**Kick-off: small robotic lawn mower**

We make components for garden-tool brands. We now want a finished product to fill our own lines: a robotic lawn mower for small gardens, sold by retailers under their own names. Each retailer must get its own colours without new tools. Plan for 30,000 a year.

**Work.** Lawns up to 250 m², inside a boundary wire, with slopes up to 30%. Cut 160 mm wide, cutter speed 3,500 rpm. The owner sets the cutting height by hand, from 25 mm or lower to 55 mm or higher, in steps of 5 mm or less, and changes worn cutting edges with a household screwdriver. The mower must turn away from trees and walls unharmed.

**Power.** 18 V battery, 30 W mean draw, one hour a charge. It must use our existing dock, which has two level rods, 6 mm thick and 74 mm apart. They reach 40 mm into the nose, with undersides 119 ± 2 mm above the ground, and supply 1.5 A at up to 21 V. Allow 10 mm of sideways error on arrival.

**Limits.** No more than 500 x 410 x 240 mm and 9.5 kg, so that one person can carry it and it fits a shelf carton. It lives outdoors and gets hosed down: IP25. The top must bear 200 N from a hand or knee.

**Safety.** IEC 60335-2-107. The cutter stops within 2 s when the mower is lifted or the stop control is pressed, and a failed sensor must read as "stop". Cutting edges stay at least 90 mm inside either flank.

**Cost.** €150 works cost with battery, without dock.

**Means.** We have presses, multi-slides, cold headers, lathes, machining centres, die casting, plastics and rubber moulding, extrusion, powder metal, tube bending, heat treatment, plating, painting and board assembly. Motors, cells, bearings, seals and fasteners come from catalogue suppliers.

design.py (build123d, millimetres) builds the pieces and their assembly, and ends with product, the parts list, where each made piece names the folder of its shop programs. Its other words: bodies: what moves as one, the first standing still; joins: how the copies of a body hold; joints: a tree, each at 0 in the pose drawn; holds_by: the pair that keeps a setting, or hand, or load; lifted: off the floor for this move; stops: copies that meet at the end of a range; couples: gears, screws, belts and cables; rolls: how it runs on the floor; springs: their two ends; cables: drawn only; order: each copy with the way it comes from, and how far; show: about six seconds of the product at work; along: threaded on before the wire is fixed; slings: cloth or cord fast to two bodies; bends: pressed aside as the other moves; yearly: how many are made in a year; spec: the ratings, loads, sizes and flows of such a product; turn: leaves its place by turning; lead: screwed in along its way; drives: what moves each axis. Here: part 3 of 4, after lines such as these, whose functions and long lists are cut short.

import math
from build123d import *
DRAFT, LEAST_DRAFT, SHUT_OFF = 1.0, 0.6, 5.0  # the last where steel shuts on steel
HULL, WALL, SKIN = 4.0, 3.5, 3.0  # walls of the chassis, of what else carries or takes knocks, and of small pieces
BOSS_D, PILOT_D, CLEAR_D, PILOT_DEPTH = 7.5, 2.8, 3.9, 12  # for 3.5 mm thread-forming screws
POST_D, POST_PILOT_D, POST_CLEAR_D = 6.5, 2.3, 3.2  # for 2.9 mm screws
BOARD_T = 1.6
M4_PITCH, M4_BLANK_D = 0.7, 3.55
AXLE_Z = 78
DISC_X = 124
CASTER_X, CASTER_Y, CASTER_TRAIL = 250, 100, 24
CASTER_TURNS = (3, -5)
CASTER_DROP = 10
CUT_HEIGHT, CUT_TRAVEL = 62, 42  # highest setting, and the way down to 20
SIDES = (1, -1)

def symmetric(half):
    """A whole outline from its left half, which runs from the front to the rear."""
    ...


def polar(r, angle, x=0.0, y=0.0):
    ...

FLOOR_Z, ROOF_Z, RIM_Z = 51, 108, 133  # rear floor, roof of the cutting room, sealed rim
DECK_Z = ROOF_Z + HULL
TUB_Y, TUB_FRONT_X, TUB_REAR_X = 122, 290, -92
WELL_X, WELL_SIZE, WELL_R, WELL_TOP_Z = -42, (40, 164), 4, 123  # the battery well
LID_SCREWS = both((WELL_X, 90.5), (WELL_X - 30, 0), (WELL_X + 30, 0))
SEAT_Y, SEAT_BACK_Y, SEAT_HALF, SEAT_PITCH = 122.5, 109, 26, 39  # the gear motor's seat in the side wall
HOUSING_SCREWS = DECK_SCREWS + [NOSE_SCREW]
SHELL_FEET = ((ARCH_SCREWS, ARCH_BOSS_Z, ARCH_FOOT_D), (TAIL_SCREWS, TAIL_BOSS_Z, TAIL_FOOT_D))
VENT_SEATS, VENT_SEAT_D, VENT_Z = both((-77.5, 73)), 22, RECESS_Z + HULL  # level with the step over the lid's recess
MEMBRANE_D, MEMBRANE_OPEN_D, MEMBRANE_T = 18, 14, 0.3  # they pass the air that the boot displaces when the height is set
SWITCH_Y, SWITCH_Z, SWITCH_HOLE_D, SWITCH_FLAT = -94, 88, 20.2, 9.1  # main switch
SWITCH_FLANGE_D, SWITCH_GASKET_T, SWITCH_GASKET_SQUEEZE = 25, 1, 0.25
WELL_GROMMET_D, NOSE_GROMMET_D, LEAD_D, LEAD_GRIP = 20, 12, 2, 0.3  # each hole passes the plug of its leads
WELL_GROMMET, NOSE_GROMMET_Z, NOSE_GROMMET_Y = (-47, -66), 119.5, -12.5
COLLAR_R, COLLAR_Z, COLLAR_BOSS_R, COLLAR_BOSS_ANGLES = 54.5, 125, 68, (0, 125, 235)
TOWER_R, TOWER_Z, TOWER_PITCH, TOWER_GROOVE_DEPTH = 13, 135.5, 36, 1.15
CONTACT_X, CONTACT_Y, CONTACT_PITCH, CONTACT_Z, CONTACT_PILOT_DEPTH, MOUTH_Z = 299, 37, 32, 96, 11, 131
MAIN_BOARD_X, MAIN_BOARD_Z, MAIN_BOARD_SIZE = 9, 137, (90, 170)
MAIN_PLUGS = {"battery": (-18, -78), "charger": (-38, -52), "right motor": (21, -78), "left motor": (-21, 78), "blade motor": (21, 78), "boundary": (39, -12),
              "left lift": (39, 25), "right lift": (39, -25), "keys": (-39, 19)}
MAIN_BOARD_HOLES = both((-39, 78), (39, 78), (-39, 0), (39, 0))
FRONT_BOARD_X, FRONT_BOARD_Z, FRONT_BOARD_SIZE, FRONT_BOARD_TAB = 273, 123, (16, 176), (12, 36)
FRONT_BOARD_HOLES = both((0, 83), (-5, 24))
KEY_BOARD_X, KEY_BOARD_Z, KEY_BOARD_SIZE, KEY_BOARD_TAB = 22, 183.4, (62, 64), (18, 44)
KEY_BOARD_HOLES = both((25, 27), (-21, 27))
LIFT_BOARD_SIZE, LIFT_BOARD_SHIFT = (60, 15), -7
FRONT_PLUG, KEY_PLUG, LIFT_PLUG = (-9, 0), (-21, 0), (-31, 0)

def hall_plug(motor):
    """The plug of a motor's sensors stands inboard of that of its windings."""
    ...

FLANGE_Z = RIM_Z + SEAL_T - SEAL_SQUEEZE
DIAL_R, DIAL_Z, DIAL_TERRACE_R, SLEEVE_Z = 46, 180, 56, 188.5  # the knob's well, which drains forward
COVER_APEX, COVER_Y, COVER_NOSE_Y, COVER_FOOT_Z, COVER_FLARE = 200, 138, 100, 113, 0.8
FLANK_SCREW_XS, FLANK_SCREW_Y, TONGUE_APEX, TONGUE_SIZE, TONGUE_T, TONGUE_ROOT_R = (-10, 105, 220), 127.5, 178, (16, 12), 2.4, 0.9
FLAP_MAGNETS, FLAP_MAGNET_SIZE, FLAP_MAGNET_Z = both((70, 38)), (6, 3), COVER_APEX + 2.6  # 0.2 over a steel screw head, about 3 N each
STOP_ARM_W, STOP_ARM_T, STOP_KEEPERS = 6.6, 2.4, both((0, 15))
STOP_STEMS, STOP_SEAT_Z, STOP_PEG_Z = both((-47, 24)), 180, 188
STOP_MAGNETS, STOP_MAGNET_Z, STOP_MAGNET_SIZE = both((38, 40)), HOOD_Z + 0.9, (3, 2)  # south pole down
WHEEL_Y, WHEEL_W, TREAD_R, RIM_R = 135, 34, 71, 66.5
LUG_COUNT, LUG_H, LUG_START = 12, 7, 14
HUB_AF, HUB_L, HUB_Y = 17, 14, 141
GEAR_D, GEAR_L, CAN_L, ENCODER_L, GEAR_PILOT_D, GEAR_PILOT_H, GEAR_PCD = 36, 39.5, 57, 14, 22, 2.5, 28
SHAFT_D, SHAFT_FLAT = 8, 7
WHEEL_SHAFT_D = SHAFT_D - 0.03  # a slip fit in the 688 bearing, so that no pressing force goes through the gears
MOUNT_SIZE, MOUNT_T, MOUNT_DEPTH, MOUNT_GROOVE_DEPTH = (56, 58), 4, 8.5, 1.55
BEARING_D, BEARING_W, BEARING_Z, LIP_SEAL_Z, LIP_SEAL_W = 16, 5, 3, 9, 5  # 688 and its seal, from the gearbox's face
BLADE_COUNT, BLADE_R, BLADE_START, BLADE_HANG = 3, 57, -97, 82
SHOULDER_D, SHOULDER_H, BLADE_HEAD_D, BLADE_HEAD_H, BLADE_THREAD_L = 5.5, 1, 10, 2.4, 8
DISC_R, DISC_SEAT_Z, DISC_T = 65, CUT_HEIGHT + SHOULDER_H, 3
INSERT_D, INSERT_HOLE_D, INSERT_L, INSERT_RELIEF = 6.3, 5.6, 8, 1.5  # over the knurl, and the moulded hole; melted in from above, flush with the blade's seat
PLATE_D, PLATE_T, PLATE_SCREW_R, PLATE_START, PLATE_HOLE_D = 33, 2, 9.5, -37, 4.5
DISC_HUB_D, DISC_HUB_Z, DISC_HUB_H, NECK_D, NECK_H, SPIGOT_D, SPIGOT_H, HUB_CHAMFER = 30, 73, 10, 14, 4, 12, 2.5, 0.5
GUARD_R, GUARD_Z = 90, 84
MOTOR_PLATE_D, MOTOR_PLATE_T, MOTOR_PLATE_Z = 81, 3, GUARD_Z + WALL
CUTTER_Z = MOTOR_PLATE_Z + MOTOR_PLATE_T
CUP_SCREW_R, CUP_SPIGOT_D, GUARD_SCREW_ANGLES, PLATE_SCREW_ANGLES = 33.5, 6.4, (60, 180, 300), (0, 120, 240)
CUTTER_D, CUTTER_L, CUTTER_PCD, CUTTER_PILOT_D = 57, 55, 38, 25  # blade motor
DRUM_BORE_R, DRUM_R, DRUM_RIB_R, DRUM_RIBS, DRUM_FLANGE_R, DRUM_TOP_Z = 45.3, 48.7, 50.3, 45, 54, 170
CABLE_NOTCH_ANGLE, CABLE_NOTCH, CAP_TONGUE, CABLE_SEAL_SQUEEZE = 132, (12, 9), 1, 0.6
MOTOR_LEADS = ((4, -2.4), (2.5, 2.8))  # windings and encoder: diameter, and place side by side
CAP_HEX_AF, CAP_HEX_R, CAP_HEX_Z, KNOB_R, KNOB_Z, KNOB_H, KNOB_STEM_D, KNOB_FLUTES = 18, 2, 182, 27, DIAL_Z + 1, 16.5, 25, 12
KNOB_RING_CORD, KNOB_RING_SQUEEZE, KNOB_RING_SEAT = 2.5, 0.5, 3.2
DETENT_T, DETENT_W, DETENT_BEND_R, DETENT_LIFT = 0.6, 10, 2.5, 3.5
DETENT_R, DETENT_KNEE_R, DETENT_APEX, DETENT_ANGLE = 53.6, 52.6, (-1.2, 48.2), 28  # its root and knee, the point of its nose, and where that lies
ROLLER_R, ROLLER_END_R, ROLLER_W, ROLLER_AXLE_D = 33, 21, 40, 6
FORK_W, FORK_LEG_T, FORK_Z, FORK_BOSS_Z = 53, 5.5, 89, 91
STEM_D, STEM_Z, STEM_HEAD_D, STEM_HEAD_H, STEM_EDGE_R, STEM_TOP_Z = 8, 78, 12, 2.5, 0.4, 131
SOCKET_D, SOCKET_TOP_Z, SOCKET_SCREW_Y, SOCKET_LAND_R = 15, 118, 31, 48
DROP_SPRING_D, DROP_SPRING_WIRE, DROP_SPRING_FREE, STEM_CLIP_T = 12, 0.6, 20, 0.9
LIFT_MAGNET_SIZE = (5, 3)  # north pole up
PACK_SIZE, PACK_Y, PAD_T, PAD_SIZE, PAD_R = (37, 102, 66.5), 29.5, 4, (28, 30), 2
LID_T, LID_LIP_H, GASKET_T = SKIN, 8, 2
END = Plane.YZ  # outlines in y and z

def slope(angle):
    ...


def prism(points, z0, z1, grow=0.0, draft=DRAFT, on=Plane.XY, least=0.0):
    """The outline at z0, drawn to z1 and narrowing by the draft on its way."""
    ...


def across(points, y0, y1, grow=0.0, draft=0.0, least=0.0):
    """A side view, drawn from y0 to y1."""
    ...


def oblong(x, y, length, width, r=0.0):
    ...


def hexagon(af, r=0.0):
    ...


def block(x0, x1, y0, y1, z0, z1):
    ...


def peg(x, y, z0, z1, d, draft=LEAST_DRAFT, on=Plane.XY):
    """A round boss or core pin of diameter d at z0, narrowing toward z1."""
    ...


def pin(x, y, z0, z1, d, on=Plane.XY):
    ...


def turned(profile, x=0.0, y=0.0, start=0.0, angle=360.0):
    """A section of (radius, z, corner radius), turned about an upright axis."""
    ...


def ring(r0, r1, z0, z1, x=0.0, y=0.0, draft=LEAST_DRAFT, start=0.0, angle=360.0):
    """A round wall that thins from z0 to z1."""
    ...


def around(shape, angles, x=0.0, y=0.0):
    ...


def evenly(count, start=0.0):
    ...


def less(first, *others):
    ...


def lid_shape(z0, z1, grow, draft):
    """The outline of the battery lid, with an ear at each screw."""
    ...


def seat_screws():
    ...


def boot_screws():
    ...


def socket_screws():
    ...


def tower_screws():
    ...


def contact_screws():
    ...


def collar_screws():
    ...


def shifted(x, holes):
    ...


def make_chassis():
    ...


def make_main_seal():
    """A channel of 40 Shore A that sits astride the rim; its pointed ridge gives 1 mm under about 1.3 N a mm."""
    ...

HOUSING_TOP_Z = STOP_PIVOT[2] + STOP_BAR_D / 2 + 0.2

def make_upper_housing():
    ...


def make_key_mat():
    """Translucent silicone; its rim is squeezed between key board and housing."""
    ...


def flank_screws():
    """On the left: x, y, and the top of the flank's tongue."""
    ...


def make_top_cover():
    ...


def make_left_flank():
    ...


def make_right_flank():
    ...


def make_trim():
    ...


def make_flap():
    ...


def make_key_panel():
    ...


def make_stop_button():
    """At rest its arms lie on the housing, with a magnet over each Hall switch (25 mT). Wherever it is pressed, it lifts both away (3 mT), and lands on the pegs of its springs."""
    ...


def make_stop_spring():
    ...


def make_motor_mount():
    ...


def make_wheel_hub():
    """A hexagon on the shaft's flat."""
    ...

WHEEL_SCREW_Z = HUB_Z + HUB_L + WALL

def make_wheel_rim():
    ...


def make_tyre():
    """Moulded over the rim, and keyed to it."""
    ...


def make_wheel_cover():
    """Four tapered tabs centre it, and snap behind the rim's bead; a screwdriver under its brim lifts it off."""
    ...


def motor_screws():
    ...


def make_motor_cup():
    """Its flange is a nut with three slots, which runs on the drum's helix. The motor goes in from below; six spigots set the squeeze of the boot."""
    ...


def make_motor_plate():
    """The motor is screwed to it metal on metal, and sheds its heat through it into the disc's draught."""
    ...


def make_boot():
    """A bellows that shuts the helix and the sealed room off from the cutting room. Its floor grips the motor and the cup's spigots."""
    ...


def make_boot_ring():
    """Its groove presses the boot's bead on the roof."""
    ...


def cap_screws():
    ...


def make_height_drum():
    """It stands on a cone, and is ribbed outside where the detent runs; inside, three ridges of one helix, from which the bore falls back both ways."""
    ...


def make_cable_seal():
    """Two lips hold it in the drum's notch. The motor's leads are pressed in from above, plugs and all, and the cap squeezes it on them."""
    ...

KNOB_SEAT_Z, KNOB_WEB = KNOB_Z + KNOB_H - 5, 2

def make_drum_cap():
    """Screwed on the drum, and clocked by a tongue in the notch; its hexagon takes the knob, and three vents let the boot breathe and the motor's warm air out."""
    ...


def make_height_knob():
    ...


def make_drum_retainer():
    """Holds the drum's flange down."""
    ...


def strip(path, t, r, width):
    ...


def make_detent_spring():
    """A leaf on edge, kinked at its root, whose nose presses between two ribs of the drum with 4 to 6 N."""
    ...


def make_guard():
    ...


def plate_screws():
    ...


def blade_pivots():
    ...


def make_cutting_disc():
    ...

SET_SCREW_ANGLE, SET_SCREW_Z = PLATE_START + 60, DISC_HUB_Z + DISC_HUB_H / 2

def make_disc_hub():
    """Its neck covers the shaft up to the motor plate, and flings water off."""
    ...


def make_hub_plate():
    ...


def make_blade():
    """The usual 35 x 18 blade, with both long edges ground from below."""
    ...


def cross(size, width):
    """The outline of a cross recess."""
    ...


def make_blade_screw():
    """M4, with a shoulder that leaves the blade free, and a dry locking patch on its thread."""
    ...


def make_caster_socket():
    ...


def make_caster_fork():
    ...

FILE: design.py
STEM_GROOVE, AXLE_GROOVE = (7, SOCKET_TOP_Z + CASTER_DROP, 0.95), (5, FORK_W / 2 + 0.6, 0.75)  # diameter, start and width, for DIN 6799 clips
AXLE_HEAD_D, AXLE_HEAD_H, AXLE_EDGE_R, AXLE_END = 10, 1.8, 0.8, FORK_W / 2 + 3


def grooved(r, groove):
    d, z, w = groove
    return [(r, z), (d / 2, z), (d / 2, z + w), (r, z + w)]


def make_caster_stem():
    r, neck = STEM_D / 2, STEM_Z + STEM_HEAD_H
    with BuildPart() as stem:
        add(turned([(0, STEM_Z), (STEM_HEAD_D / 2, STEM_Z, STEM_EDGE_R), (STEM_HEAD_D / 2, neck), (r, neck), *grooved(r, STEM_GROOVE), (r, STEM_TOP_Z - 0.5), (r - 0.5, STEM_TOP_Z), (0, STEM_TOP_Z)]))
    return stem.part


DROP_SPRING_Z = STEM_GROOVE[1] + STEM_CLIP_T


def make_caster_spring():
    """Pushes the stem out with 2.6 N when the mower is lifted."""
    with BuildPart() as spring:
        add(ring(DROP_SPRING_D / 2 - DROP_SPRING_WIRE, DROP_SPRING_D / 2, 0, TOWER_Z - DROP_SPRING_Z, draft=0))
    return spring.part


def make_roller_axle():
    r, neck = ROLLER_AXLE_D / 2, -FORK_W / 2
    with BuildPart() as axle:
        add(turned([(0, neck - AXLE_HEAD_H), (AXLE_HEAD_D / 2, neck - AXLE_HEAD_H, AXLE_EDGE_R), (AXLE_HEAD_D / 2, neck), (r, neck), *grooved(r, AXLE_GROOVE), (r, AXLE_END - 0.5), (r - 0.5, AXLE_END), (0, AXLE_END)]))
    return axle.part


ROLLER_PEG_R = 16


def make_roller_half():
    """Two of them are welded at the seam; each has two pegs and two sockets."""
    end, bore = ROLLER_W / 2, ROLLER_AXLE_D / 2 + 0.15
    outside = [(ROLLER_R - 0.4, 0), (ROLLER_R, 0.4), (ROLLER_R - 0.9, end - 7, 22), (ROLLER_END_R + 3, end - 0.6, 3), (ROLLER_END_R - 2, end - 0.6), (ROLLER_END_R - 3, end - 2), (7, end - 2), (6.5, end), (bore + 0.25, end)]
    inside = [(6.2, 0), (6.5, end - 4.8), (ROLLER_END_R - 3, end - 4.8), (ROLLER_END_R - 1, end - 3.4), (ROLLER_END_R + 2, end - 3.4), (ROLLER_R - 3.8, end - 9, 12), (ROLLER_R - 3, 0)]
    ribs = around(prism(oblong(20, 0, 30, 1.6), 0, end, draft=-LEAST_DRAFT), evenly(4, 45))
    with BuildPart() as half:
        add(turned([*outside, (bore, 0)]))
        add(less(turned(inside), *ribs), mode=Mode.SUBTRACT)
        add([peg(*polar(ROLLER_PEG_R, a), 0, end - 3.5, d, -DRAFT) for a, d in zip(evenly(4, 45), (4, 6, 4, 6))])
        add([peg(*polar(ROLLER_PEG_R, a), 0.5, -2.5, 2.8, 2) for a in (45, 225)])
        add([peg(*polar(ROLLER_PEG_R, a), -1, 8, 3.1, DRAFT) for a in (135, 315)], mode=Mode.SUBTRACT)
    return half.part


def make_tower_cap():
    """Shuts the tower, and carries the lift board."""
    with BuildPart() as cap:
        add([pin(0, 0, 0, SKIN, 2 * TOWER_R + 1), prism(oblong(0, 0, TOWER_PITCH + 10, 11, 4), 0, SKIN, draft=0)])
        add([ring(TOWER_R - SKIN - 1.6, TOWER_R - SKIN + 0.1, 0.5, -3), ring(DROP_SPRING_D / 2 - 2.2, DROP_SPRING_D / 2 - DROP_SPRING_WIRE - 0.2, 0.5, -2)])  # spigots for tower and spring
        add([pin(s * TOWER_PITCH / 2, 0, -1, 4, CLEAR_D) for s in SIDES], mode=Mode.SUBTRACT)
        add(ring(10.3, 12.4, -0.01, TOWER_GROOVE_DEPTH), mode=Mode.SUBTRACT)  # groove of the O-ring
    return cap.part


# ---- Battery lid, contacts and boards
def make_battery_lid():
    """It fits either way round."""
    mouth = oblong(WELL_X, 0, *WELL_SIZE, WELL_R)
    with BuildPart() as lid:
        add(lid_shape(FLOOR_Z - LID_T, FLOOR_Z, 0, 0))
        add(less(prism(mouth, FLOOR_Z - 0.5, FLOOR_Z + LID_LIP_H, 0.2, LEAST_DRAFT), prism(mouth, FLOOR_Z + LID_LIP_H + 1, FLOOR_Z - 1, -1.1, LEAST_DRAFT)))  # a lip inside the well stiffens it
        add([pin(x, y, FLOOR_Z - 5, FLOOR_Z + 1, CLEAR_D) for x, y in LID_SCREWS], mode=Mode.SUBTRACT)
    return lid.part


GASKET_GROWS = (4.2, 0.3)


def make_lid_gasket():
    """Closed-cell EPDM foam."""
    with BuildPart() as gasket:
        add(prism(oblong(0, 0, *WELL_SIZE, WELL_R), 0, GASKET_T, GASKET_GROWS[0], 0))
        add(prism(oblong(0, 0, *WELL_SIZE, WELL_R), -1, 3, GASKET_GROWS[1], 0), mode=Mode.SUBTRACT)
    return gasket.part


def make_foam_pad():
    with BuildPart() as pad:
        with BuildSketch():
            RectangleRounded(*PAD_SIZE, PAD_R)
        extrude(amount=PAD_T)
    return pad.part


CONTACT_T, CONTACT_W, CONTACT_BEND_R, CONTACT_HOLE_D, CONTACT_FOOT = 0.3, 24, 3, 3.4, (8, CONTACT_PITCH + 8)
CONTACT_PATH = [(-CONTACT_FOOT[0] / 2, 0), (14.5, 0), (19, 13), (3, 27), (-2, 25.5)]


def make_charging_contact():
    """A hairpin on a cross foot. The dock's rod rides up its ramp from the front and presses it down by 1 to 7 mm, at 1.2 N a mm."""
    with BuildPart() as contact:
        add([strip(CONTACT_PATH, CONTACT_T, CONTACT_BEND_R, CONTACT_W), prism(oblong(0, 0, *CONTACT_FOOT, 3), 0, CONTACT_T, draft=0)])
        add([pin(0, s * CONTACT_PITCH / 2, -1, 2, CONTACT_HOLE_D) for s in SIDES], mode=Mode.SUBTRACT)
    return contact.part


def board(plan, holes, d=POST_CLEAR_D):
    with BuildPart() as bare:
        add(prism(plan, 0, BOARD_T, draft=0))
        add([pin(x, y, -1, 3, d) for x, y in holes], mode=Mode.SUBTRACT)
    return bare.part


MAIN_BOARD_PLAN = oblong(0, 0, *MAIN_BOARD_SIZE, 3)
HALL_X = STOP_MAGNETS[0][0] - KEY_BOARD_X
KEY_BOARD_TAB_PLAN = [(HALL_X + s * KEY_BOARD_TAB[0] / 2, y, 1.5) for s, y in ((1, KEY_BOARD_SIZE[1] / 2), (1, KEY_BOARD_TAB[1]), (-1, KEY_BOARD_TAB[1]), (-1, KEY_BOARD_SIZE[1] / 2))]
KEY_BOARD_PLAN = symmetric([(KEY_BOARD_SIZE[0] / 2, KEY_BOARD_SIZE[1] / 2, 3), *KEY_BOARD_TAB_PLAN, (-KEY_BOARD_SIZE[0] / 2, KEY_BOARD_SIZE[1] / 2, 3)])
LIFT_BOARD_PLAN, LIFT_BOARD_HOLES = oblong(LIFT_BOARD_SHIFT, 0, *LIFT_BOARD_SIZE, 2), [(s * TOWER_PITCH / 2, 0) for s in SIDES]
FRONT_BOARD_PLAN = symmetric([(FRONT_BOARD_SIZE[0] / 2, FRONT_BOARD_SIZE[1] / 2, 3), (-FRONT_BOARD_SIZE[0] / 2, FRONT_BOARD_SIZE[1] / 2, 2), (-FRONT_BOARD_SIZE[0] / 2, FRONT_BOARD_TAB[1], 1), (-FRONT_BOARD_SIZE[0] / 2 - FRONT_BOARD_TAB[0] / 2, FRONT_BOARD_TAB[1] - 6, 2)])


def make_main_board():
    return board(MAIN_BOARD_PLAN, MAIN_BOARD_HOLES)


def make_boundary_board():
    return board(FRONT_BOARD_PLAN, FRONT_BOARD_HOLES)


def make_key_board():
    return board(KEY_BOARD_PLAN, KEY_BOARD_HOLES)


def make_lift_board():
    return board(LIFT_BOARD_PLAN, LIFT_BOARD_HOLES, CLEAR_D)


# ---- Bought parts
def screw(d, length, head_d, head_h, tip):
    """A pan head screw with a cross recess; tip is the length of its point."""
    point = (0.1 * d, -length) if tip > d / 2 else (d / 2 - tip, -length)
    with BuildPart() as pan:
        add(turned([(0, -length), point, (d / 2, tip - length), (d / 2, 0), (head_d / 2, 0), (head_d / 2, head_h, 0.45 * head_h), (0, head_h)]))
        add(prism(cross(head_d * 0.55, d * 0.22), head_h * 0.45, head_h + 1, draft=0), mode=Mode.SUBTRACT)
    return pan.part


def make_tapping_screw(d, length):
    return screw(d, length, 1.89 * d, 0.83 * d, 0.8 * d)


def make_machine_screw(d, length):
    """ISO 7045."""
    return screw(d, length, *{3: (5.6, 2.4), 4: (8, 3.1)}[d], 0.12 * d)


def make_set_screw():
    """ISO 4026 M4 x 8."""
    with BuildPart() as grub:
        add(turned([(0, -8), (1.55, -8), (2, -7.5), (2, 0), (0, 0)]))
        add(prism(hexagon(2), -3, 1, draft=0), mode=Mode.SUBTRACT)
    return grub.part


def make_tube(bore, d, z0, z1):
    """A washer, gasket, bearing ring, magnet or membrane."""
    with BuildPart() as tube:
        with BuildSketch(Plane.XY.offset(z0)):
            Circle(d / 2)
            if bore:
                Circle(bore / 2, mode=Mode.SUBTRACT)
        extrude(amount=z1 - z0)
    return tube.part


def make_o_ring(bore, cord):
    with BuildPart() as o_ring:
        Torus((bore + cord) / 2, cord / 2)
    return o_ring.part


def make_clip(groove, d, t):
    """DIN 6799, open toward +x."""
    with BuildPart() as clip:
        with BuildSketch():
            Circle(d / 2)
            Circle(groove / 2, mode=Mode.SUBTRACT)
            with Locations((d / 2, 0)):
                Rectangle(d, 0.85 * groove, mode=Mode.SUBTRACT)
        extrude(amount=t)
    return clip.part


def make_lip_seal():
    """8 x 16 x 5; its open side faces the bearing."""
    r, outer, w = WHEEL_SHAFT_D / 2, BEARING_D / 2, LIP_SEAL_W
    with BuildPart() as seal:
        add(turned([(outer, 0), (outer, w), (r + 0.9, w), (r + 0.9, w - 1.5), (r, 1.4), (r + 1, 0.3), (r + 1.7, 0.6), (r + 1.7, w - 1.4), (outer - 1.1, w - 1.4), (outer - 1.1, 0)]))
    return seal.part


def grommet_ways(count):
    return [polar(2.2, a) for a in evenly(count, 90)]


def make_grommet(hole_d, wall, count):
    """Push-in; it grips each lead in a hole of its own, and is slit to each hole, so that it goes on a finished harness."""
    r = hole_d / 2 + 0.45
    with BuildPart() as grommet:
        add(turned([(0, 2), (r + 1.5, 2, 0.8), (r + 1.5, 0), (r, 0), (r, -wall), (r + 0.3, -wall - 0.1), (r - 1.2, -wall - 3), (0, -wall - 3)]))
        add([pin(x, y, -10, 5, LEAD_D - LEAD_GRIP) for x, y in grommet_ways(count)], mode=Mode.SUBTRACT)
        add(around(block(2.2, r + 2, -0.02, 0.02, -10, 5), evenly(count, 90)), mode=Mode.SUBTRACT)
    return grommet.part


def make_insert():
    """M4 x 8, with a head; its thread starts behind a relief. Drawn at the root of its knurl, whose teeth melt 0.35 mm into the boss."""
    root = INSERT_HOLE_D / 2 + 0.03
    with BuildPart() as insert:
        add(turned([(2.1, 0), (root, 0), (root, INSERT_L), (4, INSERT_L), (4, INSERT_L + 1), (2, INSERT_L + 1), (2, INSERT_RELIEF), (2.1, INSERT_RELIEF)]))
    return insert.part


TERMINAL_T, TERMINAL_BARREL_D, TERMINAL_SLEEVE = 0.75, 3.3, (5, 15)


def make_ring_terminal():
    """M3, for 0.5 to 1.5 mm2; the lead leaves along +x."""
    r = TERMINAL_BARREL_D / 2
    with BuildPart() as terminal:
        add([pin(0, 0, 0, TERMINAL_T, 5.7), block(0, 4.8, -1.4, 1.4, 0, TERMINAL_T), pin(0, r, 4.2, 9, 2 * r, END)])
        add([pin(0, 0, -1, 2, 3.2), pin(0, r, 4.2, 9, 2 * (r - TERMINAL_T), END)], mode=Mode.SUBTRACT)
    return terminal.part


def make_terminal_sleeve():
    with BuildPart() as sleeve:
        add(pin(0, TERMINAL_BARREL_D / 2, *TERMINAL_SLEEVE, 4.3, END))
        add(pin(0, TERMINAL_BARREL_D / 2, *TERMINAL_SLEEVE, TERMINAL_BARREL_D + 0.06, END), mode=Mode.SUBTRACT)
    return sleeve.part


def make_gearbox():
    """Three planetary stages, 100:1; the usual 36 mm face: a 22 mm pilot, and 4 x M3 on 28."""
    with BuildPart() as gearbox:
        add([pin(0, 0, -GEAR_L, 0, GEAR_D), pin(0, 0, 0, GEAR_PILOT_H, GEAR_PILOT_D)])
        add([ring(GEAR_D / 2 - 0.4, GEAR_D, z, z + 0.5, draft=0) for z in (-8, 2 - GEAR_L)], mode=Mode.SUBTRACT)
        add([pin(0, 0, -7, 3, SHAFT_D + 0.2), *[pin(*polar(GEAR_PCD / 2, a), -7, 1, 3) for a in evenly(4, 45)]], mode=Mode.SUBTRACT)
    return gearbox.part


GEAR_MOTOR_END = -GEAR_L - CAN_L - ENCODER_L
MOTOR_SOCKET_R, MOTOR_SOCKET_Z = 15.5, GEAR_MOTOR_END + ENCODER_L / 2


def make_wheel_motor():
    with BuildPart() as motor:
        add(turned([(0, -GEAR_L), (GEAR_D / 2 - 0.1, -GEAR_L), (GEAR_D / 2 - 0.1, -GEAR_L - CAN_L, 1), (16, -GEAR_L - CAN_L), (16, GEAR_MOTOR_END, 1), (0, GEAR_MOTOR_END)]))
        add(block(10.5, 20, -20, 20, GEAR_MOTOR_END, GEAR_MOTOR_END + ENCODER_L - 2), mode=Mode.SUBTRACT)
        add(block(10, MOTOR_SOCKET_R, -9, 9, MOTOR_SOCKET_Z - 2.5, MOTOR_SOCKET_Z + 2.5))  # eight-way socket, which passes the seat's bore
    return motor.part


SHAFT_STEP = HUB_Y - SEAT_Y
SHAFT_END = SHAFT_STEP + HUB_L - 0.2


def make_wheel_shaft():
    """Ordered long, ground to its slip fit, and tapped in its end."""
    r = WHEEL_SHAFT_D / 2
    with BuildPart() as shaft:
        add(turned([(0, -7), (r, -7), (r, SHAFT_END - 0.5), (r - 0.5, SHAFT_END), (0, SHAFT_END)]))
        add([block(SHAFT_FLAT - SHAFT_D / 2, 9, -5, 5, SHAFT_STEP, 50), pin(0, 0, SHAFT_END - 11, 50, 4)], mode=Mode.SUBTRACT)
    return shaft.part


CUTTER_SHAFT_END = DISC_HUB_Z - SPIGOT_H + 0.5 - CUTTER_Z


def make_blade_motor():
    with BuildPart() as motor:
        add(turned([(0, -2), (CUTTER_PILOT_D / 2, -2), (CUTTER_PILOT_D / 2, 0), (CUTTER_D / 2, 0, 1), (CUTTER_D / 2, CUTTER_L, 2), (0, CUTTER_L)]))
        add([ring(CUTTER_D / 2 - 0.4, CUTTER_D, z, z + 0.5, draft=0) for z in (9, CUTTER_L - 12)], mode=Mode.SUBTRACT)
        add([pin(0, 0, -3, 8, SHAFT_D + 0.2), *[pin(x, y, -1, 7, 4) for x, y in motor_screws()]], mode=Mode.SUBTRACT)
    return motor.part


def make_blade_shaft():
    with BuildPart() as shaft:
        add(turned([(0, 8), (SHAFT_D / 2, 8), (SHAFT_D / 2, CUTTER_SHAFT_END + 0.5), (SHAFT_D / 2 - 0.5, CUTTER_SHAFT_END), (0, CUTTER_SHAFT_END)]))
        add(block(SHAFT_FLAT - SHAFT_D / 2, 9, -5, 5, SET_SCREW_Z - CUTTER_Z - 2.2, SET_SCREW_Z - CUTTER_Z + 2.2), mode=Mode.SUBTRACT)  # a notch for the set screw
    return shaft.part


def make_battery_pack():
    """Five 18650 cells and their protection board, wrapped."""
    with BuildPart() as pack:
        with BuildSketch():
            RectangleRounded(*PACK_SIZE[:2], 9)
        extrude(amount=PACK_SIZE[2])
        fillet(edges().group_by(Axis.Z)[0] + edges().group_by(Axis.Z)[-1], 1.5)
    return pack.part


def make_battery_plug():
    """A mated pair, four ways, with its latch."""
    with BuildPart() as plug:
        add([block(-5, 5, -13, 3, -5, 5), block(-6, 6, -2, 13, -6, 6), block(-1.7, 1.7, -9, 5, -8.5, -4)])
    return plug.part


def make_main_switch():
    """Round rocker under a sealing boot; two wings snap behind the wall and pull its flange on the gasket."""
    r, flange, grip = SWITCH_HOLE_D / 2 - 0.1, SWITCH_FLANGE_D / 2, HULL + SWITCH_GASKET_T - SWITCH_GASKET_SQUEEZE
    with BuildPart() as switch:
        add(turned([(0, 5.5), (8.5, 5, 2), (9, 2), (flange, 2, 1), (flange, 0), (r, 0), (r, -14), (0, -14)]))
        add(block(-9, 9, SWITCH_FLAT - 0.2, r + 1, -15, -SWITCH_GASKET_T + SWITCH_GASKET_SQUEEZE + 0.1), mode=Mode.SUBTRACT)
        wing = across([(r - 1, -grip), (r + 0.7, -grip), (r - 0.4, -13), (r - 1, -13)], -2.5, 2.5)
        add([*around(wing, (0, 180)), *[block(-2.4, 2.4, s * 3.1, s * 3.9, -13, -22) for s in SIDES]])
    return switch.part


# ---- Places. Seals, gaskets, pads and grommets have their free sizes, and so reach into what squeezes them
def upright(x, y, z, turn=0.0):
    return Location((x, y, z), (0, 0, turn))


def hanging(x, y, z):
    return Location((x, y, z), (180, 0, 0))


def outward(side, y, x=0.0, z=AXLE_Z, turn=90.0):
    """On one side of the mower, with z pointing out; x lies so many degrees ahead of straight down."""
    return Plane((x, side * y, z), (math.sin(math.radians(turn)), 0, -math.cos(math.radians(turn))), (0, side, 0)).location


def caster_place(side):
    return upright(CASTER_X, side * CASTER_Y, 0, CASTER_TURNS[side < 0])


def roller_place(side):
    return caster_place(side) * Location((0, CASTER_TRAIL, ROLLER_R), (0, 90, 0))


def way(place, axis=(0, 0, 1)):
    """A direction of a placed piece."""
    return [round(v, 5) for v in (place * Pos(*axis)).position - place.position]


def copies(name, *numbers):
    return [f"{name}-{n}" for n in numbers]


def run(name, first, count):
    return copies(name, *range(first, first + count))


HERE, CUTTER = Location(), upright(DISC_X, 0, 0)
SWITCH_WALL = Plane((TUB_REAR_X + (DECK_Z - SWITCH_Z) * slope(DRAFT), SWITCH_Y, SWITCH_Z), (0, 1, 0), (-1, 0, -slope(DRAFT))).location
SWITCH_PLACE = SWITCH_WALL * Pos(0, 0, SWITCH_GASKET_T - SWITCH_GASKET_SQUEEZE)
SET_SCREW_PLACE = upright(DISC_X, 0, SET_SCREW_Z, SET_SCREW_ANGLE) * Location((SHAFT_FLAT - SHAFT_D / 2 + 8, 0, 0), (0, 90, 0))
CABLE_SEAL_PLACE = upright(DISC_X, 0, DRUM_TOP_Z - (CABLE_NOTCH[1] + CAP_TONGUE) / 2, CABLE_NOTCH_ANGLE) * Plane.YZ.offset(DRUM_BORE_R).location
PACK_Z = (FLOOR_Z + WELL_TOP_Z - PACK_SIZE[2]) / 2
BATTERY_PLUG = (WELL_X - 8, -52, 72)
WASHER_D, WASHER_T, BONDED_SEAL_T = 16, 1, 1
WELL_GROMMET_PLACE = upright(*WELL_GROMMET, WELL_TOP_Z + HULL)
NOSE_GROMMET_PLACE = Location((TUB_FRONT_X + 0.5, NOSE_GROMMET_Y, NOSE_GROMMET_Z), (0, 90, 0))
TERMINAL_PLACES = {side: upright(CONTACT_X, side * (CONTACT_Y - CONTACT_PITCH / 2), CONTACT_Z + CONTACT_T, -45 * side) for side in SIDES}

if __name__ == "__main__":
    screw_16, screw_13, screw_9 = make_tapping_screw(3.5, 16), make_tapping_screw(3.5, 13), make_tapping_screw(2.9, 9.5)
    m3_10, m4_8, m4_12 = make_machine_screw(3, 10), make_machine_screw(4, 8), make_machine_screw(4, 12)
    washer, keeper = make_tube(4.3, WASHER_D, 0, WASHER_T), make_tube(3.2, 15, 0, WASHER_T)
    bonded_seal, insert, terminal, sleeve = make_tube(3.6, 7.5, 0, BONDED_SEAL_T), make_insert(), make_ring_terminal(), make_terminal_sleeve()
    lift_magnet, stop_magnet, flap_magnet = [make_tube(0, d, 0, h) for d, h in (LIFT_MAGNET_SIZE, STOP_MAGNET_SIZE, FLAP_MAGNET_SIZE)]
    mount, gearbox, wheel_motor, wheel_shaft, wheel_hub, rim, tyre, wheel_cover = make_motor_mount(), make_gearbox(), make_wheel_motor(), make_wheel_shaft(), make_wheel_hub(), make_wheel_rim(), make_tyre(), make_wheel_cover()
    outer_ring, inner_ring, lip_seal, mount_ring = make_tube(10.8, BEARING_D, 0, BEARING_W), make_tube(SHAFT_D, 10.6, 0, BEARING_W), make_lip_seal(), make_o_ring(39, 2)
    socket, fork, stem, half, axle, tower_cap, lift_board = make_caster_socket(), make_caster_fork(), make_caster_stem(), make_roller_half(), make_roller_axle(), make_tower_cap(), make_lift_board()
    tower_ring, caster_spring = make_o_ring(21, 1.5), make_caster_spring()
    stem_clip, axle_clip, blade, blade_screw, contact, pad, spring, vent = make_clip(7, 14, STEM_CLIP_T), make_clip(5, 11, 0.7), make_blade(), make_blade_screw(), make_charging_contact(), make_foam_pad(), make_stop_spring(), make_tube(0, MEMBRANE_D, 0, MEMBRANE_T)
    assembly = Compound(children=[
        HERE * make_chassis(),  # Chassis-1
        HERE * make_main_seal(),  # Main seal-1
        HERE * make_upper_housing(),  # Upper housing-1
        *[upright(x, y, FLANGE_Z + WALL) * screw_13 for x, y in HOUSING_SCREWS],  # Housing screw
        *[upright(x, y, VENT_Z) * vent for x, y in VENT_SEATS],  # Vent membrane
        HERE * make_top_cover(),  # Top cover-1
        HERE * make_left_flank(),  # Left flank-1
        HERE * make_right_flank(),  # Right flank-1
        *[hanging(x, s * y, z - TONGUE_T) * screw_13 for s in SIDES for x, y, z in flank_screws()],  # Flank screw
        *[hanging(x, y, top - HULL) * screw_13 for places, top, _ in SHELL_FEET for x, y in places],  # Shell screw
        HERE * make_trim(),  # Trim-1
        HERE * make_flap(),  # Flap-1
        *[upright(x, y, FLAP_MAGNET_Z) * flap_magnet for x, y in FLAP_MAGNETS],  # Flap magnet
        *[upright(x, y, COVER_APEX) * screw_9 for x, y in FLAP_MAGNETS],  # Catch screw
        HERE * make_key_panel(),  # Key panel-1
        HERE * make_key_mat(),  # Key mat-1
        HERE * make_stop_button(),  # Stop button-1
        *[upright(x, y, STOP_SEAT_Z) * spring for x, y in STOP_STEMS],  # Stop spring
        *[upright(x, y, STOP_MAGNET_Z) * stop_magnet for x, y in STOP_MAGNETS],  # Stop magnet
        *[upright(x, y, HOUSING_TOP_Z) * keeper for x, y in STOP_KEEPERS],  # Keeper washer
        *[upright(x, y, HOUSING_TOP_Z + WASHER_T) * screw_9 for x, y in STOP_KEEPERS],  # Keeper screw
        *[outward(s, SEAT_Y) * mount for s in SIDES],  # Motor mount
        *[outward(s, SEAT_Y + MOUNT_GROOVE_DEPTH / 2) * mount_ring for s in SIDES],  # Mount O-ring
        *[outward(s, SEAT_Y + MOUNT_T, x, z) * screw_16 for s in SIDES for x, z in seat_screws()],  # Mount screw
        *[outward(s, SEAT_Y) * gearbox for s in SIDES],  # Wheel gearbox
        *[outward(s, SEAT_Y, turn=180) * wheel_motor for s in SIDES],  # Wheel motor
        *[outward(s, SEAT_Y, turn=-LUG_START) * wheel_shaft for s in SIDES],  # Wheel shaft
        *[outward(s, SEAT_Y + MOUNT_T, *polar(GEAR_PCD / 2, a, 0, AXLE_Z)) * bonded_seal for s in SIDES for a in evenly(4, 45)],  # Bonded seal
        *[outward(s, SEAT_Y + MOUNT_T + BONDED_SEAL_T, *polar(GEAR_PCD / 2, a, 0, AXLE_Z)) * m3_10 for s in SIDES for a in evenly(4, 45)],  # Gearbox screw with thread lock
        *[outward(s, SEAT_Y + BEARING_Z) * outer_ring for s in SIDES],  # Wheel bearing outer ring
        *[outward(s, SEAT_Y + BEARING_Z) * inner_ring for s in SIDES],  # Wheel bearing inner ring
        *[outward(s, SEAT_Y + LIP_SEAL_Z) * lip_seal for s in SIDES],  # Shaft seal
        *[outward(s, HUB_Y, turn=-LUG_START) * wheel_hub for s in SIDES],  # Wheel hub
        *[outward(s, WHEEL_Y, turn=-LUG_START) * rim for s in SIDES],  # Wheel rim
        *[outward(s, WHEEL_Y, turn=-LUG_START) * tyre for s in SIDES],  # Tyre
        *[outward(s, WHEEL_Y + WHEEL_SCREW_Z) * washer for s in SIDES],  # Wheel washer
        *[outward(s, WHEEL_Y + WHEEL_SCREW_Z + WASHER_T) * m4_12 for s in SIDES],  # Wheel screw with thread lock
        *[outward(s, WHEEL_Y) * wheel_cover for s in SIDES],  # Wheel cover
        CUTTER * make_height_drum(),  # Height drum-1
        CABLE_SEAL_PLACE * make_cable_seal(),  # Cable seal-1
        CUTTER * make_drum_cap(),  # Drum cap-1
        *[upright(DISC_X + x, y, DRUM_TOP_Z + SKIN) * screw_9 for x, y in cap_screws()],  # Cap screw
        CUTTER * make_drum_retainer(),  # Drum retainer-1
        upright(DISC_X, 0, COLLAR_Z + WALL, DETENT_ANGLE) * make_detent_spring(),  # Detent spring-1
        *[upright(x, y, COLLAR_Z + WALL + DETENT_T * (k == 0)) * screw_13 for k, (x, y) in enumerate(collar_screws())],  # Retainer screw
        CUTTER * make_height_knob(),  # Height knob-1
        upright(DISC_X, 0, SLEEVE_Z - KNOB_RING_SEAT / 2) * make_o_ring(KNOB_STEM_D, KNOB_RING_CORD),  # Knob O-ring-1
        upright(DISC_X, 0, KNOB_SEAT_Z + KNOB_WEB) * bonded_seal,  # Bonded seal-9
        upright(DISC_X, 0, KNOB_SEAT_Z + KNOB_WEB + BONDED_SEAL_T) * screw_13,  # Knob screw-1
        CUTTER * make_motor_cup(),  # Motor cup-1
        CUTTER * make_boot(),  # Boot-1
        CUTTER * make_boot_ring(),  # Boot ring-1
        *[hanging(x, y, ROOF_Z - WALL) * screw_13 for x, y in boot_screws()],  # Boot screw
        upright(DISC_X, 0, MOTOR_PLATE_Z) * make_motor_plate(),  # Motor plate-1
        *[hanging(*polar(CUP_SCREW_R, a, DISC_X), MOTOR_PLATE_Z) * screw_13 for a in PLATE_SCREW_ANGLES],  # Plate screw
        upright(DISC_X, 0, CUTTER_Z) * make_blade_motor(),  # Blade motor-1
        upright(DISC_X, 0, CUTTER_Z, SET_SCREW_ANGLE) * make_blade_shaft(),  # Blade motor shaft-1
        *[hanging(DISC_X + x, y, MOTOR_PLATE_Z) * m4_8 for x, y in motor_screws()],  # Motor screw with thread lock
        CUTTER * make_guard(),  # Guard-1
        *[hanging(*polar(CUP_SCREW_R, a, DISC_X), GUARD_Z) * screw_16 for a in GUARD_SCREW_ANGLES],  # Guard screw
        upright(DISC_X, 0, DISC_HUB_Z) * make_disc_hub(),  # Disc hub-1
        SET_SCREW_PLACE * make_set_screw(),  # Hub set screw with thread lock-1
        CUTTER * make_cutting_disc(),  # Cutting disc-1

        upright(DISC_X, 0, DISC_HUB_Z - DISC_T - PLATE_T) * make_hub_plate(),  # Hub plate-1
        *[hanging(DISC_X + x, y, DISC_HUB_Z - DISC_T - PLATE_T) * m4_12 for x, y in plate_screws()],  # Disc screw with thread lock
        *[upright(DISC_X + x, y, DISC_SEAT_Z) * insert for x, y in blade_pivots()],  # Blade insert
        *[upright(DISC_X + x, y, CUT_HEIGHT, BLADE_HANG) * blade for x, y in blade_pivots()],  # Blade
        *[hanging(DISC_X + x, y, CUT_HEIGHT) * blade_screw for x, y in blade_pivots()],  # Blade screw with thread lock
        *[upright(CASTER_X, s * CASTER_Y, 0) * socket for s in SIDES],  # Caster socket
        *[hanging(x, y, ROOF_Z - SKIN) * screw_13 for x, y in socket_screws()],  # Socket screw
        *[caster_place(s) * fork for s in SIDES],  # Caster fork
        *[caster_place(s) * stem for s in SIDES],  # Caster stem
        *[caster_place(s) * Pos(0, 0, STEM_GROOVE[1]) * stem_clip for s in SIDES],  # Stem clip
        *[caster_place(s) * Pos(0, 0, STEM_TOP_Z) * lift_magnet for s in SIDES],  # Lift magnet
        *[upright(CASTER_X, s * CASTER_Y, DROP_SPRING_Z) * caster_spring for s in SIDES],  # Caster spring
        *[roller_place(s) * Rot(flip, 0, 0) * half for s in SIDES for flip in (0, 180)],  # Roller half
        *[roller_place(s) * axle for s in SIDES],  # Roller axle
        *[roller_place(s) * Pos(0, 0, AXLE_GROOVE[1]) * Rot(0, 0, 180) * axle_clip for s in SIDES],  # Axle clip
        *[upright(CASTER_X, s * CASTER_Y, TOWER_Z) * tower_cap for s in SIDES],  # Tower cap
        *[upright(CASTER_X, s * CASTER_Y, TOWER_Z + TOWER_GROOVE_DEPTH / 2) * tower_ring for s in SIDES],  # Tower O-ring
        *[upright(CASTER_X, s * CASTER_Y, TOWER_Z + SKIN) * lift_board for s in SIDES],  # Lift board
        *[upright(x, y, TOWER_Z + SKIN + BOARD_T) * screw_16 for x, y in tower_screws()],  # Tower screw
        *[upright(CONTACT_X, s * CONTACT_Y, CONTACT_Z) * contact for s in SIDES],  # Charging contact
        *[place * terminal for place in TERMINAL_PLACES.values()],  # Ring terminal
        *[place * sleeve for place in TERMINAL_PLACES.values()],  # Terminal sleeve
        *[upright(x, y, CONTACT_Z + CONTACT_T + TERMINAL_T * (abs(y) < CONTACT_Y)) * screw_9 for x, y in contact_screws()],  # Contact screw
        upright(MAIN_BOARD_X, 0, MAIN_BOARD_Z) * make_main_board(),  # Main board-1
        upright(FRONT_BOARD_X, 0, FRONT_BOARD_Z) * make_boundary_board(),  # Boundary board-1
        upright(KEY_BOARD_X, 0, KEY_BOARD_Z) * make_key_board(),  # Key board-1
        *[upright(x, y, MAIN_BOARD_Z + BOARD_T) * screw_9 for x, y in shifted(MAIN_BOARD_X, MAIN_BOARD_HOLES)],  # Board screw
        *[upright(x, y, FRONT_BOARD_Z + BOARD_T) * screw_9 for x, y in shifted(FRONT_BOARD_X, FRONT_BOARD_HOLES)],  # Board screw
        *[hanging(x, y, KEY_BOARD_Z) * screw_9 for x, y in shifted(KEY_BOARD_X, KEY_BOARD_HOLES)],  # Board screw
        SWITCH_PLACE * make_main_switch(),  # Main switch-1
        SWITCH_WALL * make_tube(SWITCH_HOLE_D - 0.2, SWITCH_FLANGE_D, 0, SWITCH_GASKET_T),  # Switch gasket-1
        WELL_GROMMET_PLACE * make_grommet(WELL_GROMMET_D, HULL, 3),  # Well grommet-1
        NOSE_GROMMET_PLACE * make_grommet(NOSE_GROMMET_D, SKIN, 2),  # Nose grommet-1
        upright(WELL_X, PACK_Y, PACK_Z) * make_battery_pack(),  # Battery pack-1
        *[upright(WELL_X, PACK_Y, z) * pad for z in (PACK_Z - PAD_T, PACK_Z + PACK_SIZE[2])],  # Foam pad
        upright(*BATTERY_PLUG) * make_battery_plug(),  # Battery plug-1
        HERE * make_battery_lid(),  # Battery lid-1
        upright(WELL_X, 0, FLOOR_Z) * make_lid_gasket(),  # Lid gasket-1
        *[hanging(x, y, FLOOR_Z - LID_T) * screw_13 for x, y in LID_SCREWS],  # Lid screw
    ])


# ---- The product
UP, DOWN = [0, 0, 1], [0, 0, -1]
BLACK, GREY, ORANGE = "#33363b plastic", "#565a63 plastic", "#ff6a10 plastic"
WHEEL_UNIT = "brushless planetary gear motor 36 mm, 18 V, 45 rpm, 3 N m, 100:1, Hall encoder, holds 1.1 N m unpowered"
CUTTER_UNIT = "sealed brushless motor 57 mm, 18 V, 50 W, 3500 rpm, 0.14 N m, Hall encoder, thermistor"
TERMINAL_UNIT = "crimp ring terminal M3, red, 0.5-1.5 mm2"
WHEEL_RPM, DISC_RPM = 45, 3500


def made(name, material, finish, **more):
    return {name: {"folder": name.split(" with ")[0].lower().replace(" ", "_"), "material": material, "finish": finish, **more}}


def bought(names, what, **more):
    return {name: {"bought": what, **more} for name in names.split(", ")}


def tapped(d, pitch, places, z0, z1):
    return [{"male": False, "d": d, "pitch": pitch, "from": [x, y, z0], "to": [x, y, z1]} for x, y in places]


def put(names, origin=UP, travel=30, **more):
    return {"put": names if isinstance(names, list) else [names], "from": origin, "travel": travel, **more}


def first(*names):
    return {"put": list(names)}


def group(name, *steps):
    return {"group": name, "steps": list(steps)}


def back(direction):
    return [-v for v in direction]


def caster_steps(n, side):
    name = "caster " + ("left", "right")[n - 1]
    return [group(name, first(f"Caster fork-{n}"), put(f"Caster stem-{n}", DOWN, 70), put(f"Caster socket-{n}", UP, 50), put(f"Stem clip-{n}", way(caster_place(side), (-1, 0, 0)), 15), put(f"Lift magnet-{n}", UP, 10)),
            put("@" + name, DOWN, 110), put(run("Socket screw", 2 * n - 1, 2), DOWN, 20),
            put(f"Caster spring-{n}", UP, 15), group(name + " cap", first(f"Tower cap-{n}"), put(f"Tower O-ring-{n}", DOWN, 10)), put(f"@{name} cap"), put(f"Lift board-{n}")]


def roller_steps(n, side):
    along, name = way(roller_place(side)), "roller " + ("left", "right")[n - 1]
    return [group(name, first(f"Roller half-{2 * n - 1}"), put(f"Roller half-{2 * n}", back(along), 10)), put("@" + name, DOWN, 70), put(f"Roller axle-{n}", back(along), 58), put(f"Axle clip-{n}", DOWN, 20)]


def drive_steps(n, side):
    out, name = [0, side, 0], ("left", "right")[n - 1]
    return [group(name + " mount", first(f"Motor mount-{n}"), put([f"Wheel bearing outer ring-{n}", f"Wheel bearing inner ring-{n}"], back(out), 15), put(f"Shaft seal-{n}", out, 15), put(f"Mount O-ring-{n}", back(out), 10)),
            group(name + " drive", first(f"Wheel gearbox-{n}", f"Wheel motor-{n}", f"Wheel shaft-{n}"), put(f"@{name} mount", out, 40),
                  put(run("Bonded seal", 4 * n - 3, 4), out, 15), put(run("Gearbox screw with thread lock", 4 * n - 3, 4), out, 15)),
            put(f"@{name} drive", out, 125), put(run("Mount screw", 4 * n - 3, 4), out, 20)]


def wheel_steps(n, side):
    out, name = [0, side, 0], "wheel " + ("left", "right")[n - 1]
    return [put(f"Wheel hub-{n}", out, 20), group(name, first(f"Wheel rim-{n}"), put(f"Tyre-{n}", out, 40)), put("@" + name, out, 40),  # the tyre is moulded on
            put(f"Wheel washer-{n}", out), put(f"Wheel screw with thread lock-{n}", out), put(f"Wheel cover-{n}", out, 15)]


def cable(d, colour, *points):
    """Points are (x, y, z), or (body, (x, y, z)); the cable passes each on its way from the one before to the next."""
    points = [p if isinstance(p[0], str) else ("chassis", p) for p in points]
    spots = [Vector(*p) for _, p in points]
    ways = [((b - here).normalized() if b != here else Vector()) + ((here - a).normalized() if a != here else Vector()) for a, here, b in zip(spots[:1] + spots, spots, spots[1:] + spots[-1:])]
    return {"d": d, "finish": colour + " rubber", "through": [[body, [round(v, 1) for v in p], [round(v, 2) for v in w.normalized()]] for (body, p), w in zip(points, ways)]}


def plug(name, dx=0.0, dy=0.0, rise=0.0):
    """A point over a socket of the main board."""
    x, y = MAIN_PLUGS[name]
    return MAIN_BOARD_X + x + dx, y + dy, MAIN_BOARD_Z + BOARD_T + rise


def spot(place, *point):
    return tuple((place * Pos(*point)).position)


def battery_lead(colour, hole, *onward):
    (x, y, z), (dx, dy) = BATTERY_PLUG, grommet_ways(3)[hole]
    return [cable(LEAD_D, colour, (WELL_X - 4 + dx, PACK_Y - PACK_SIZE[1] / 2, 92 + dy), (WELL_X - 5 + dx, -28.5, 86 + dy), (x + dx, -32, z + 4 + dy), (x + dx, y + 13, z + dy)),
            cable(LEAD_D, colour, (x + dx, y - 13, z + dy), (x + dx, -74 + dy, z + 8), *[spot(WELL_GROMMET_PLACE, dx, dy, w) for w in (-24, -7, 2, 10)], *onward)]


def charging_lead(colour, side):
    u, v = grommet_ways(2)[side < 0]
    terminal = [spot(TERMINAL_PLACES[side], w, 0, TERMINAL_BARREL_D / 2) for w in (8, TERMINAL_SLEEVE[1] + 1)]
    loop = [(314, 4, 102), (315, -1, 111), (308, -8, 118)] if side > 0 else [(314.5, -8, 104), (315, -12, 114), (308, -15, 119.5)]
    return cable(LEAD_D, colour, *terminal, *loop, *[spot(NOSE_GROMMET_PLACE, u, v, w) for w in (8, 2, -6)], (278 + v / 2, v - 16, 118.5), (275 + v / 2, -30, 116.5), (264 + side, -52, 118), (236, -76 + side, 128), (170, -82 + side, 126),
                 (80, -96 + side, 128), (20, -104 + side, 150), (-10, -64 + side, 168), plug("charger", 0, 1.25 * side, 20), plug("charger", 0, 1.25 * side))


def ribbon(ways, *points):
    """A flat lead between two plugs of 2 mm pitch."""
    pitches = [2] + [1.2] * (len(points) - 2) + [2]
    return [cable(1.1, "white", *[(x, y + (k - (ways - 1) / 2) * pitch, z) for (x, y, z), pitch in zip(points, pitches)]) for k in range(ways)]


def lift_lead(name, side):
    x, y, z = CASTER_X + LIFT_PLUG[0], side * CASTER_Y, TOWER_Z + SKIN + BOARD_T
    return ribbon(3, (x, y, z), (x - 2, y, z + 11), (190, side * 94, 150), (100, side * 72, 150), plug(name, 5, side * 4, 14), plug(name))


def motor_sockets(name):
    """For the windings, and for the encoder."""
    return [(MAIN_BOARD_X + x, y, MAIN_BOARD_Z + BOARD_T) for x, y in (MAIN_PLUGS[name], hall_plug(name))]


def wheel_leads(name, side):
    y, hand = side * (SEAT_Y + MOTOR_SOCKET_Z), math.copysign(1, -MAIN_PLUGS[name][0])
    return [cable(d, "blue", (hand * u, y, AXLE_Z + MOTOR_SOCKET_R), (hand * u, y + side * 4, 108), (2 + hand * u, side * 42, 120), (0.6 * sx, side * 82, 121), (sx, side * 106, 138),
                  *[(sx, sy + side * out, sz + 14 + up) for out, up in (polar(15, a, 15) for a in range(0, 181, 45))], (sx, sy, sz)) for (d, u), (sx, sy, sz) in zip(MOTOR_LEADS, motor_sockets(name))]


def cutter_leads():
    """Three quarters of a coil over the motor unwind as it sinks; a loop over the main board follows the drum's turn."""
    top = CUTTER_Z + CUTTER_L
    return [cable(d, "black", *[(body, (*polar(r - u, CABLE_NOTCH_ANGLE + a, DISC_X), top + z)) for body, r, a, z in
                                (("carrier", 20, 285, 0), ("carrier", 23, 262, 9), ("carrier", 26, 205, 13), ("carrier", 26, 150, 15), ("drum", 25, 95, 17), ("drum", 21, 45, 19))],
                  *[("drum", spot(CABLE_SEAL_PLACE, u, -0.5, w)) for w in (-9, 0, 7)], (72, 52 - u, 166), (52 + u, 36, 164), (49 + u, 0, 162), (44 + u, -13, 162), (31, -18 - u, 162), (18 - u, -13, 162), (13 - u, 0, 162), (sx - 3, 40, 166),
                  (sx, sy - 16, sz + 29), (sx, sy - 4.5, sz + 24.5), (sx, sy, sz + 14), (sx, sy, sz))
            for (d, u), (sx, sy, sz) in zip(MOTOR_LEADS, motor_sockets("blade motor"))]


SWITCH_TABS = [spot(SWITCH_PLACE, 0, s * 3.5, -22) for s in SIDES]
WHEEL_PIECES = ("Wheel shaft", "Wheel bearing inner ring", "Wheel hub", "Wheel rim", "Tyre", "Wheel washer", "Wheel screw with thread lock", "Wheel cover")
CASTER_PIECES = ("Caster fork", "Caster stem", "Stem clip", "Lift magnet", "Roller axle", "Axle clip")
HANDS = ((1, 1, "left"), (2, -1, "right"))

product = {
    "name": "Robotic lawn mower",
    "yearly": 30000,
    "pieces": {
        **made("Chassis", "PP-GF30", BLACK), **made("Main seal", "silicone", "#e4e8ea rubber"), **made("Upper housing", "PP-GF30", BLACK),
        **made("Top cover", "ASA", GREY), **made("Left flank", "ASA", ORANGE), **made("Right flank", "ASA", ORANGE), **made("Trim", "ASA", "#d9dbde plastic"),
        **made("Flap", "ASA", GREY), **made("Key panel", "ASA", "#3d4047 plastic"), **made("Key mat", "silicone", "#f0a060 rubber"), **made("Stop button", "ASA", "#d8262c plastic"),
        **made("Stop spring", "stainless steel 304", "stainless steel"), **made("Motor mount", "PP-GF30", BLACK), **made("Wheel hub", "sintered stainless steel", "steel"),
        **made("Wheel rim", "PP", BLACK), **made("Tyre", "TPE", "#3b3e43 rubber"), **made("Wheel cover", "ASA", "#26282c plastic"),
        **made("Height drum", "acetal (POM)", BLACK), **made("Drum cap", "acetal (POM)", BLACK), **made("Drum retainer", "PP-GF30", BLACK), **made("Height knob", "ASA", BLACK),
        **made("Cable seal", "silicone", "black rubber"), **made("Detent spring", "stainless spring steel 301", "stainless steel", flexible=True), **made("Motor cup", "PP-GF30", BLACK), **made("Guard", "PP-GF30", BLACK),
        **made("Boot", "rubber EPDM", "black rubber"), **made("Boot ring", "PP-GF30", BLACK), **made("Motor plate", "aluminium 5052-H32", "anodised aluminium"),
        **made("Disc hub", "aluminium 6061-T6", "anodised aluminium", threads=tapped(4, 0.7, plate_screws(), 0, DISC_HUB_H)), **made("Cutting disc", "PA6-GF30", "#41464e plastic"),
        **made("Hub plate", "steel DC01", "#d8d6b4 zinc steel"), **made("Blade", "stainless steel 420", "gold"),
        **made("Blade screw with thread lock", "bolt steel 23MnB4", "zinc steel", threads=[{"male": True, "d": 4, "pitch": M4_PITCH, "from": [0, 0, -SHOULDER_H - M4_PITCH], "to": [0, 0, -SHOULDER_H - BLADE_THREAD_L]}]),
        **made("Caster socket", "acetal (POM)", "#202226 plastic"), **made("Caster fork", "PA6-GF30", BLACK), **made("Caster stem", "stainless steel 304", "stainless steel"),
        **made("Roller half", "PP", "#45484f plastic"), **made("Roller axle", "cold-heading steel C10C", "zinc steel"), **made("Tower cap", "PP-GF30", BLACK),
        **made("Caster spring", "stainless steel 304", "stainless steel"), **made("Charging contact", "phosphor bronze", "nickel"), **made("Battery lid", "PP-GF30", BLACK),
        **made("Lid gasket", "foam", "black foam"), **made("Foam pad", "foam", "black foam"),
        **made("Main board", "FR4", "green"), **made("Boundary board", "FR4", "green"), **made("Key board", "FR4", "green"), **made("Lift board", "FR4", "green"),
        **bought("Housing screw, Shell screw, Flank screw, Retainer screw, Knob screw, Boot screw, Plate screw, Socket screw, Lid screw", "TAPPING 3.5x13"), **bought("Mount screw, Tower screw, Guard screw", "TAPPING 3.5x16"),
        **bought("Board screw, Contact screw, Cap screw, Keeper screw, Catch screw", "TAPPING 2.9x9.5"), **bought("Gearbox screw with thread lock", "ISO7045 M3x10"), **bought("Motor screw with thread lock", "ISO7045 M4x8"),
        **bought("Wheel screw with thread lock", "ISO7045 M4x12"), **bought("Disc screw with thread lock", "ISO7045 M4x12", finish="blackened steel"), **bought("Hub set screw with thread lock", "ISO4026 M4x8"),
        **bought("Wheel washer", "fender washer 4.3 x 16 x 1", material="steel", finish="zinc steel", grams=1.5), **bought("Keeper washer", "fender washer 3.2 x 15 x 1", material="steel", finish="zinc steel", grams=1.3),
        **bought("Blade insert", "headed, knurled heat-set insert M4 x 8 for a 5.6 mm hole", material="brass", finish="brass", grams=1.5, threads=tapped(4, M4_PITCH, [(0, 0)], INSERT_RELIEF, INSERT_L + 1)),
        **bought("Bonded seal", "bonded seal M3, 3.6 x 7.5 x 1, nitrile", material="steel", finish="zinc steel", grams=0.2),
        **bought("Ring terminal", TERMINAL_UNIT, material="copper, tinned", finish="tin", grams=0.42), **bought("Terminal sleeve", TERMINAL_UNIT, material="pvc", finish="red plastic", grams=0.08),
        **bought("Stem clip", "DIN6799 7"), **bought("Axle clip", "DIN6799 5", finish="stainless steel"), **bought("Stop magnet", "MAGNET 3x2"), **bought("Lift magnet", "MAGNET 5x3"), **bought("Flap magnet", "MAGNET 6x3"),
        **bought("Wheel bearing outer ring, Wheel bearing inner ring", "BEARING 688"), **bought("Mount O-ring", "ORING 39x2"), **bought("Knob O-ring", "ORING 25x2.5"),
        **bought("Tower O-ring", "ORING 21x1.5"),
        **bought("Shaft seal", "rotary shaft seal 8 x 16 x 5, nbr", material="rubber", finish="black rubber", grams=2),
        **{f"{name} grommet": {"bought": f"slit rubber push-in grommet for a {d} mm hole, {count} leads of 2 mm, {wall:g} mm panel", "material": "rubber", "finish": "black rubber", "grams": grams}
           for name, d, wall, count, grams in (("Well", WELL_GROMMET_D, HULL, 3, 3), ("Nose", NOSE_GROMMET_D, SKIN, 2, 1))},
        **bought("Switch gasket", "panel gasket 20 x 25 x 1, EPDM", material="rubber", finish="black rubber", grams=0.2),
        **bought("Vent membrane", "weldable high-flow vent membrane 18 x 0.3, open over 14, 18 l/min at 7 kPa, porous film on a PP backing", material="PP", finish="black plastic", grams=0.07),
        **bought("Wheel gearbox", WHEEL_UNIT, material="steel and zinc", finish="steel", grams=182, threads=tapped(3, 0.5, [polar(GEAR_PCD / 2, a) for a in evenly(4, 45)], 0, -7)),
        **bought("Wheel motor", WHEEL_UNIT, material="zinc steel", finish="grey zinc steel", grams=227),
        **bought("Wheel shaft", WHEEL_UNIT, material="stainless steel 420", finish="steel", grams=14, threads=tapped(4, 0.7, [(0, 0)], SHAFT_END, SHAFT_END - 10)),
        **bought("Blade motor", CUTTER_UNIT, material="zinc steel", finish="black paint", grams=500, threads=tapped(4, 0.7, motor_screws(), 0, 7)),
        **bought("Blade motor shaft", CUTTER_UNIT, material="stainless steel 420", finish="steel", grams=10),
        **bought("Battery pack", "lithium-ion battery pack 5S1P 18650, 18 V 2.0 Ah, with protection board and thermistor", material="PVC", finish="#2a5cb0 plastic", grams=300),
        **bought("Battery plug", "keyed inline plug and socket, 4 ways, 4.2 mm pitch, 9 A", material="PA6", finish="white plastic", grams=5),
        **bought("Main switch", "sealed round rocker switch with boot, hole 20 with a flat, on-off, 10 A, IP65", material="PA6", finish="#c8202a plastic", grams=7),
    },
    "bodies": {
        "chassis": ["Chassis-1"],
        **{f"{hand} wheel": [f"{name}-{n}" for name in WHEEL_PIECES] for n, _, hand in HANDS},
        "drum": ["Height drum-1", "Cable seal-1", "Drum cap-1", *run("Cap screw", 1, 3), "Height knob-1", "Bonded seal-9", "Knob screw-1"],
        "carrier": ["Motor cup-1", "Motor plate-1", "Blade motor-1", "Guard-1", *run("Motor screw with thread lock", 1, 4), *run("Plate screw", 1, 3), *run("Guard screw", 1, 3)],
        "disc": ["Blade motor shaft-1", "Disc hub-1", "Hub set screw with thread lock-1", "Cutting disc-1", "Hub plate-1", *[c for name in ("Disc screw with thread lock", "Blade insert", "Blade screw with thread lock") for c in run(name, 1, 3)]],
        **{f"blade {n}": [f"Blade-{n}"] for n in (1, 2, 3)},
        **{f"{hand} caster": [f"{name}-{n}" for name in CASTER_PIECES] for n, _, hand in HANDS},
        **{f"{hand} roller": run("Roller half", 2 * n - 1, 2) for n, _, hand in HANDS},
        "flap": ["Flap-1", *run("Flap magnet", 1, 2)],
        "stop button": ["Stop button-1", *run("Stop magnet", 1, 2)],
    },
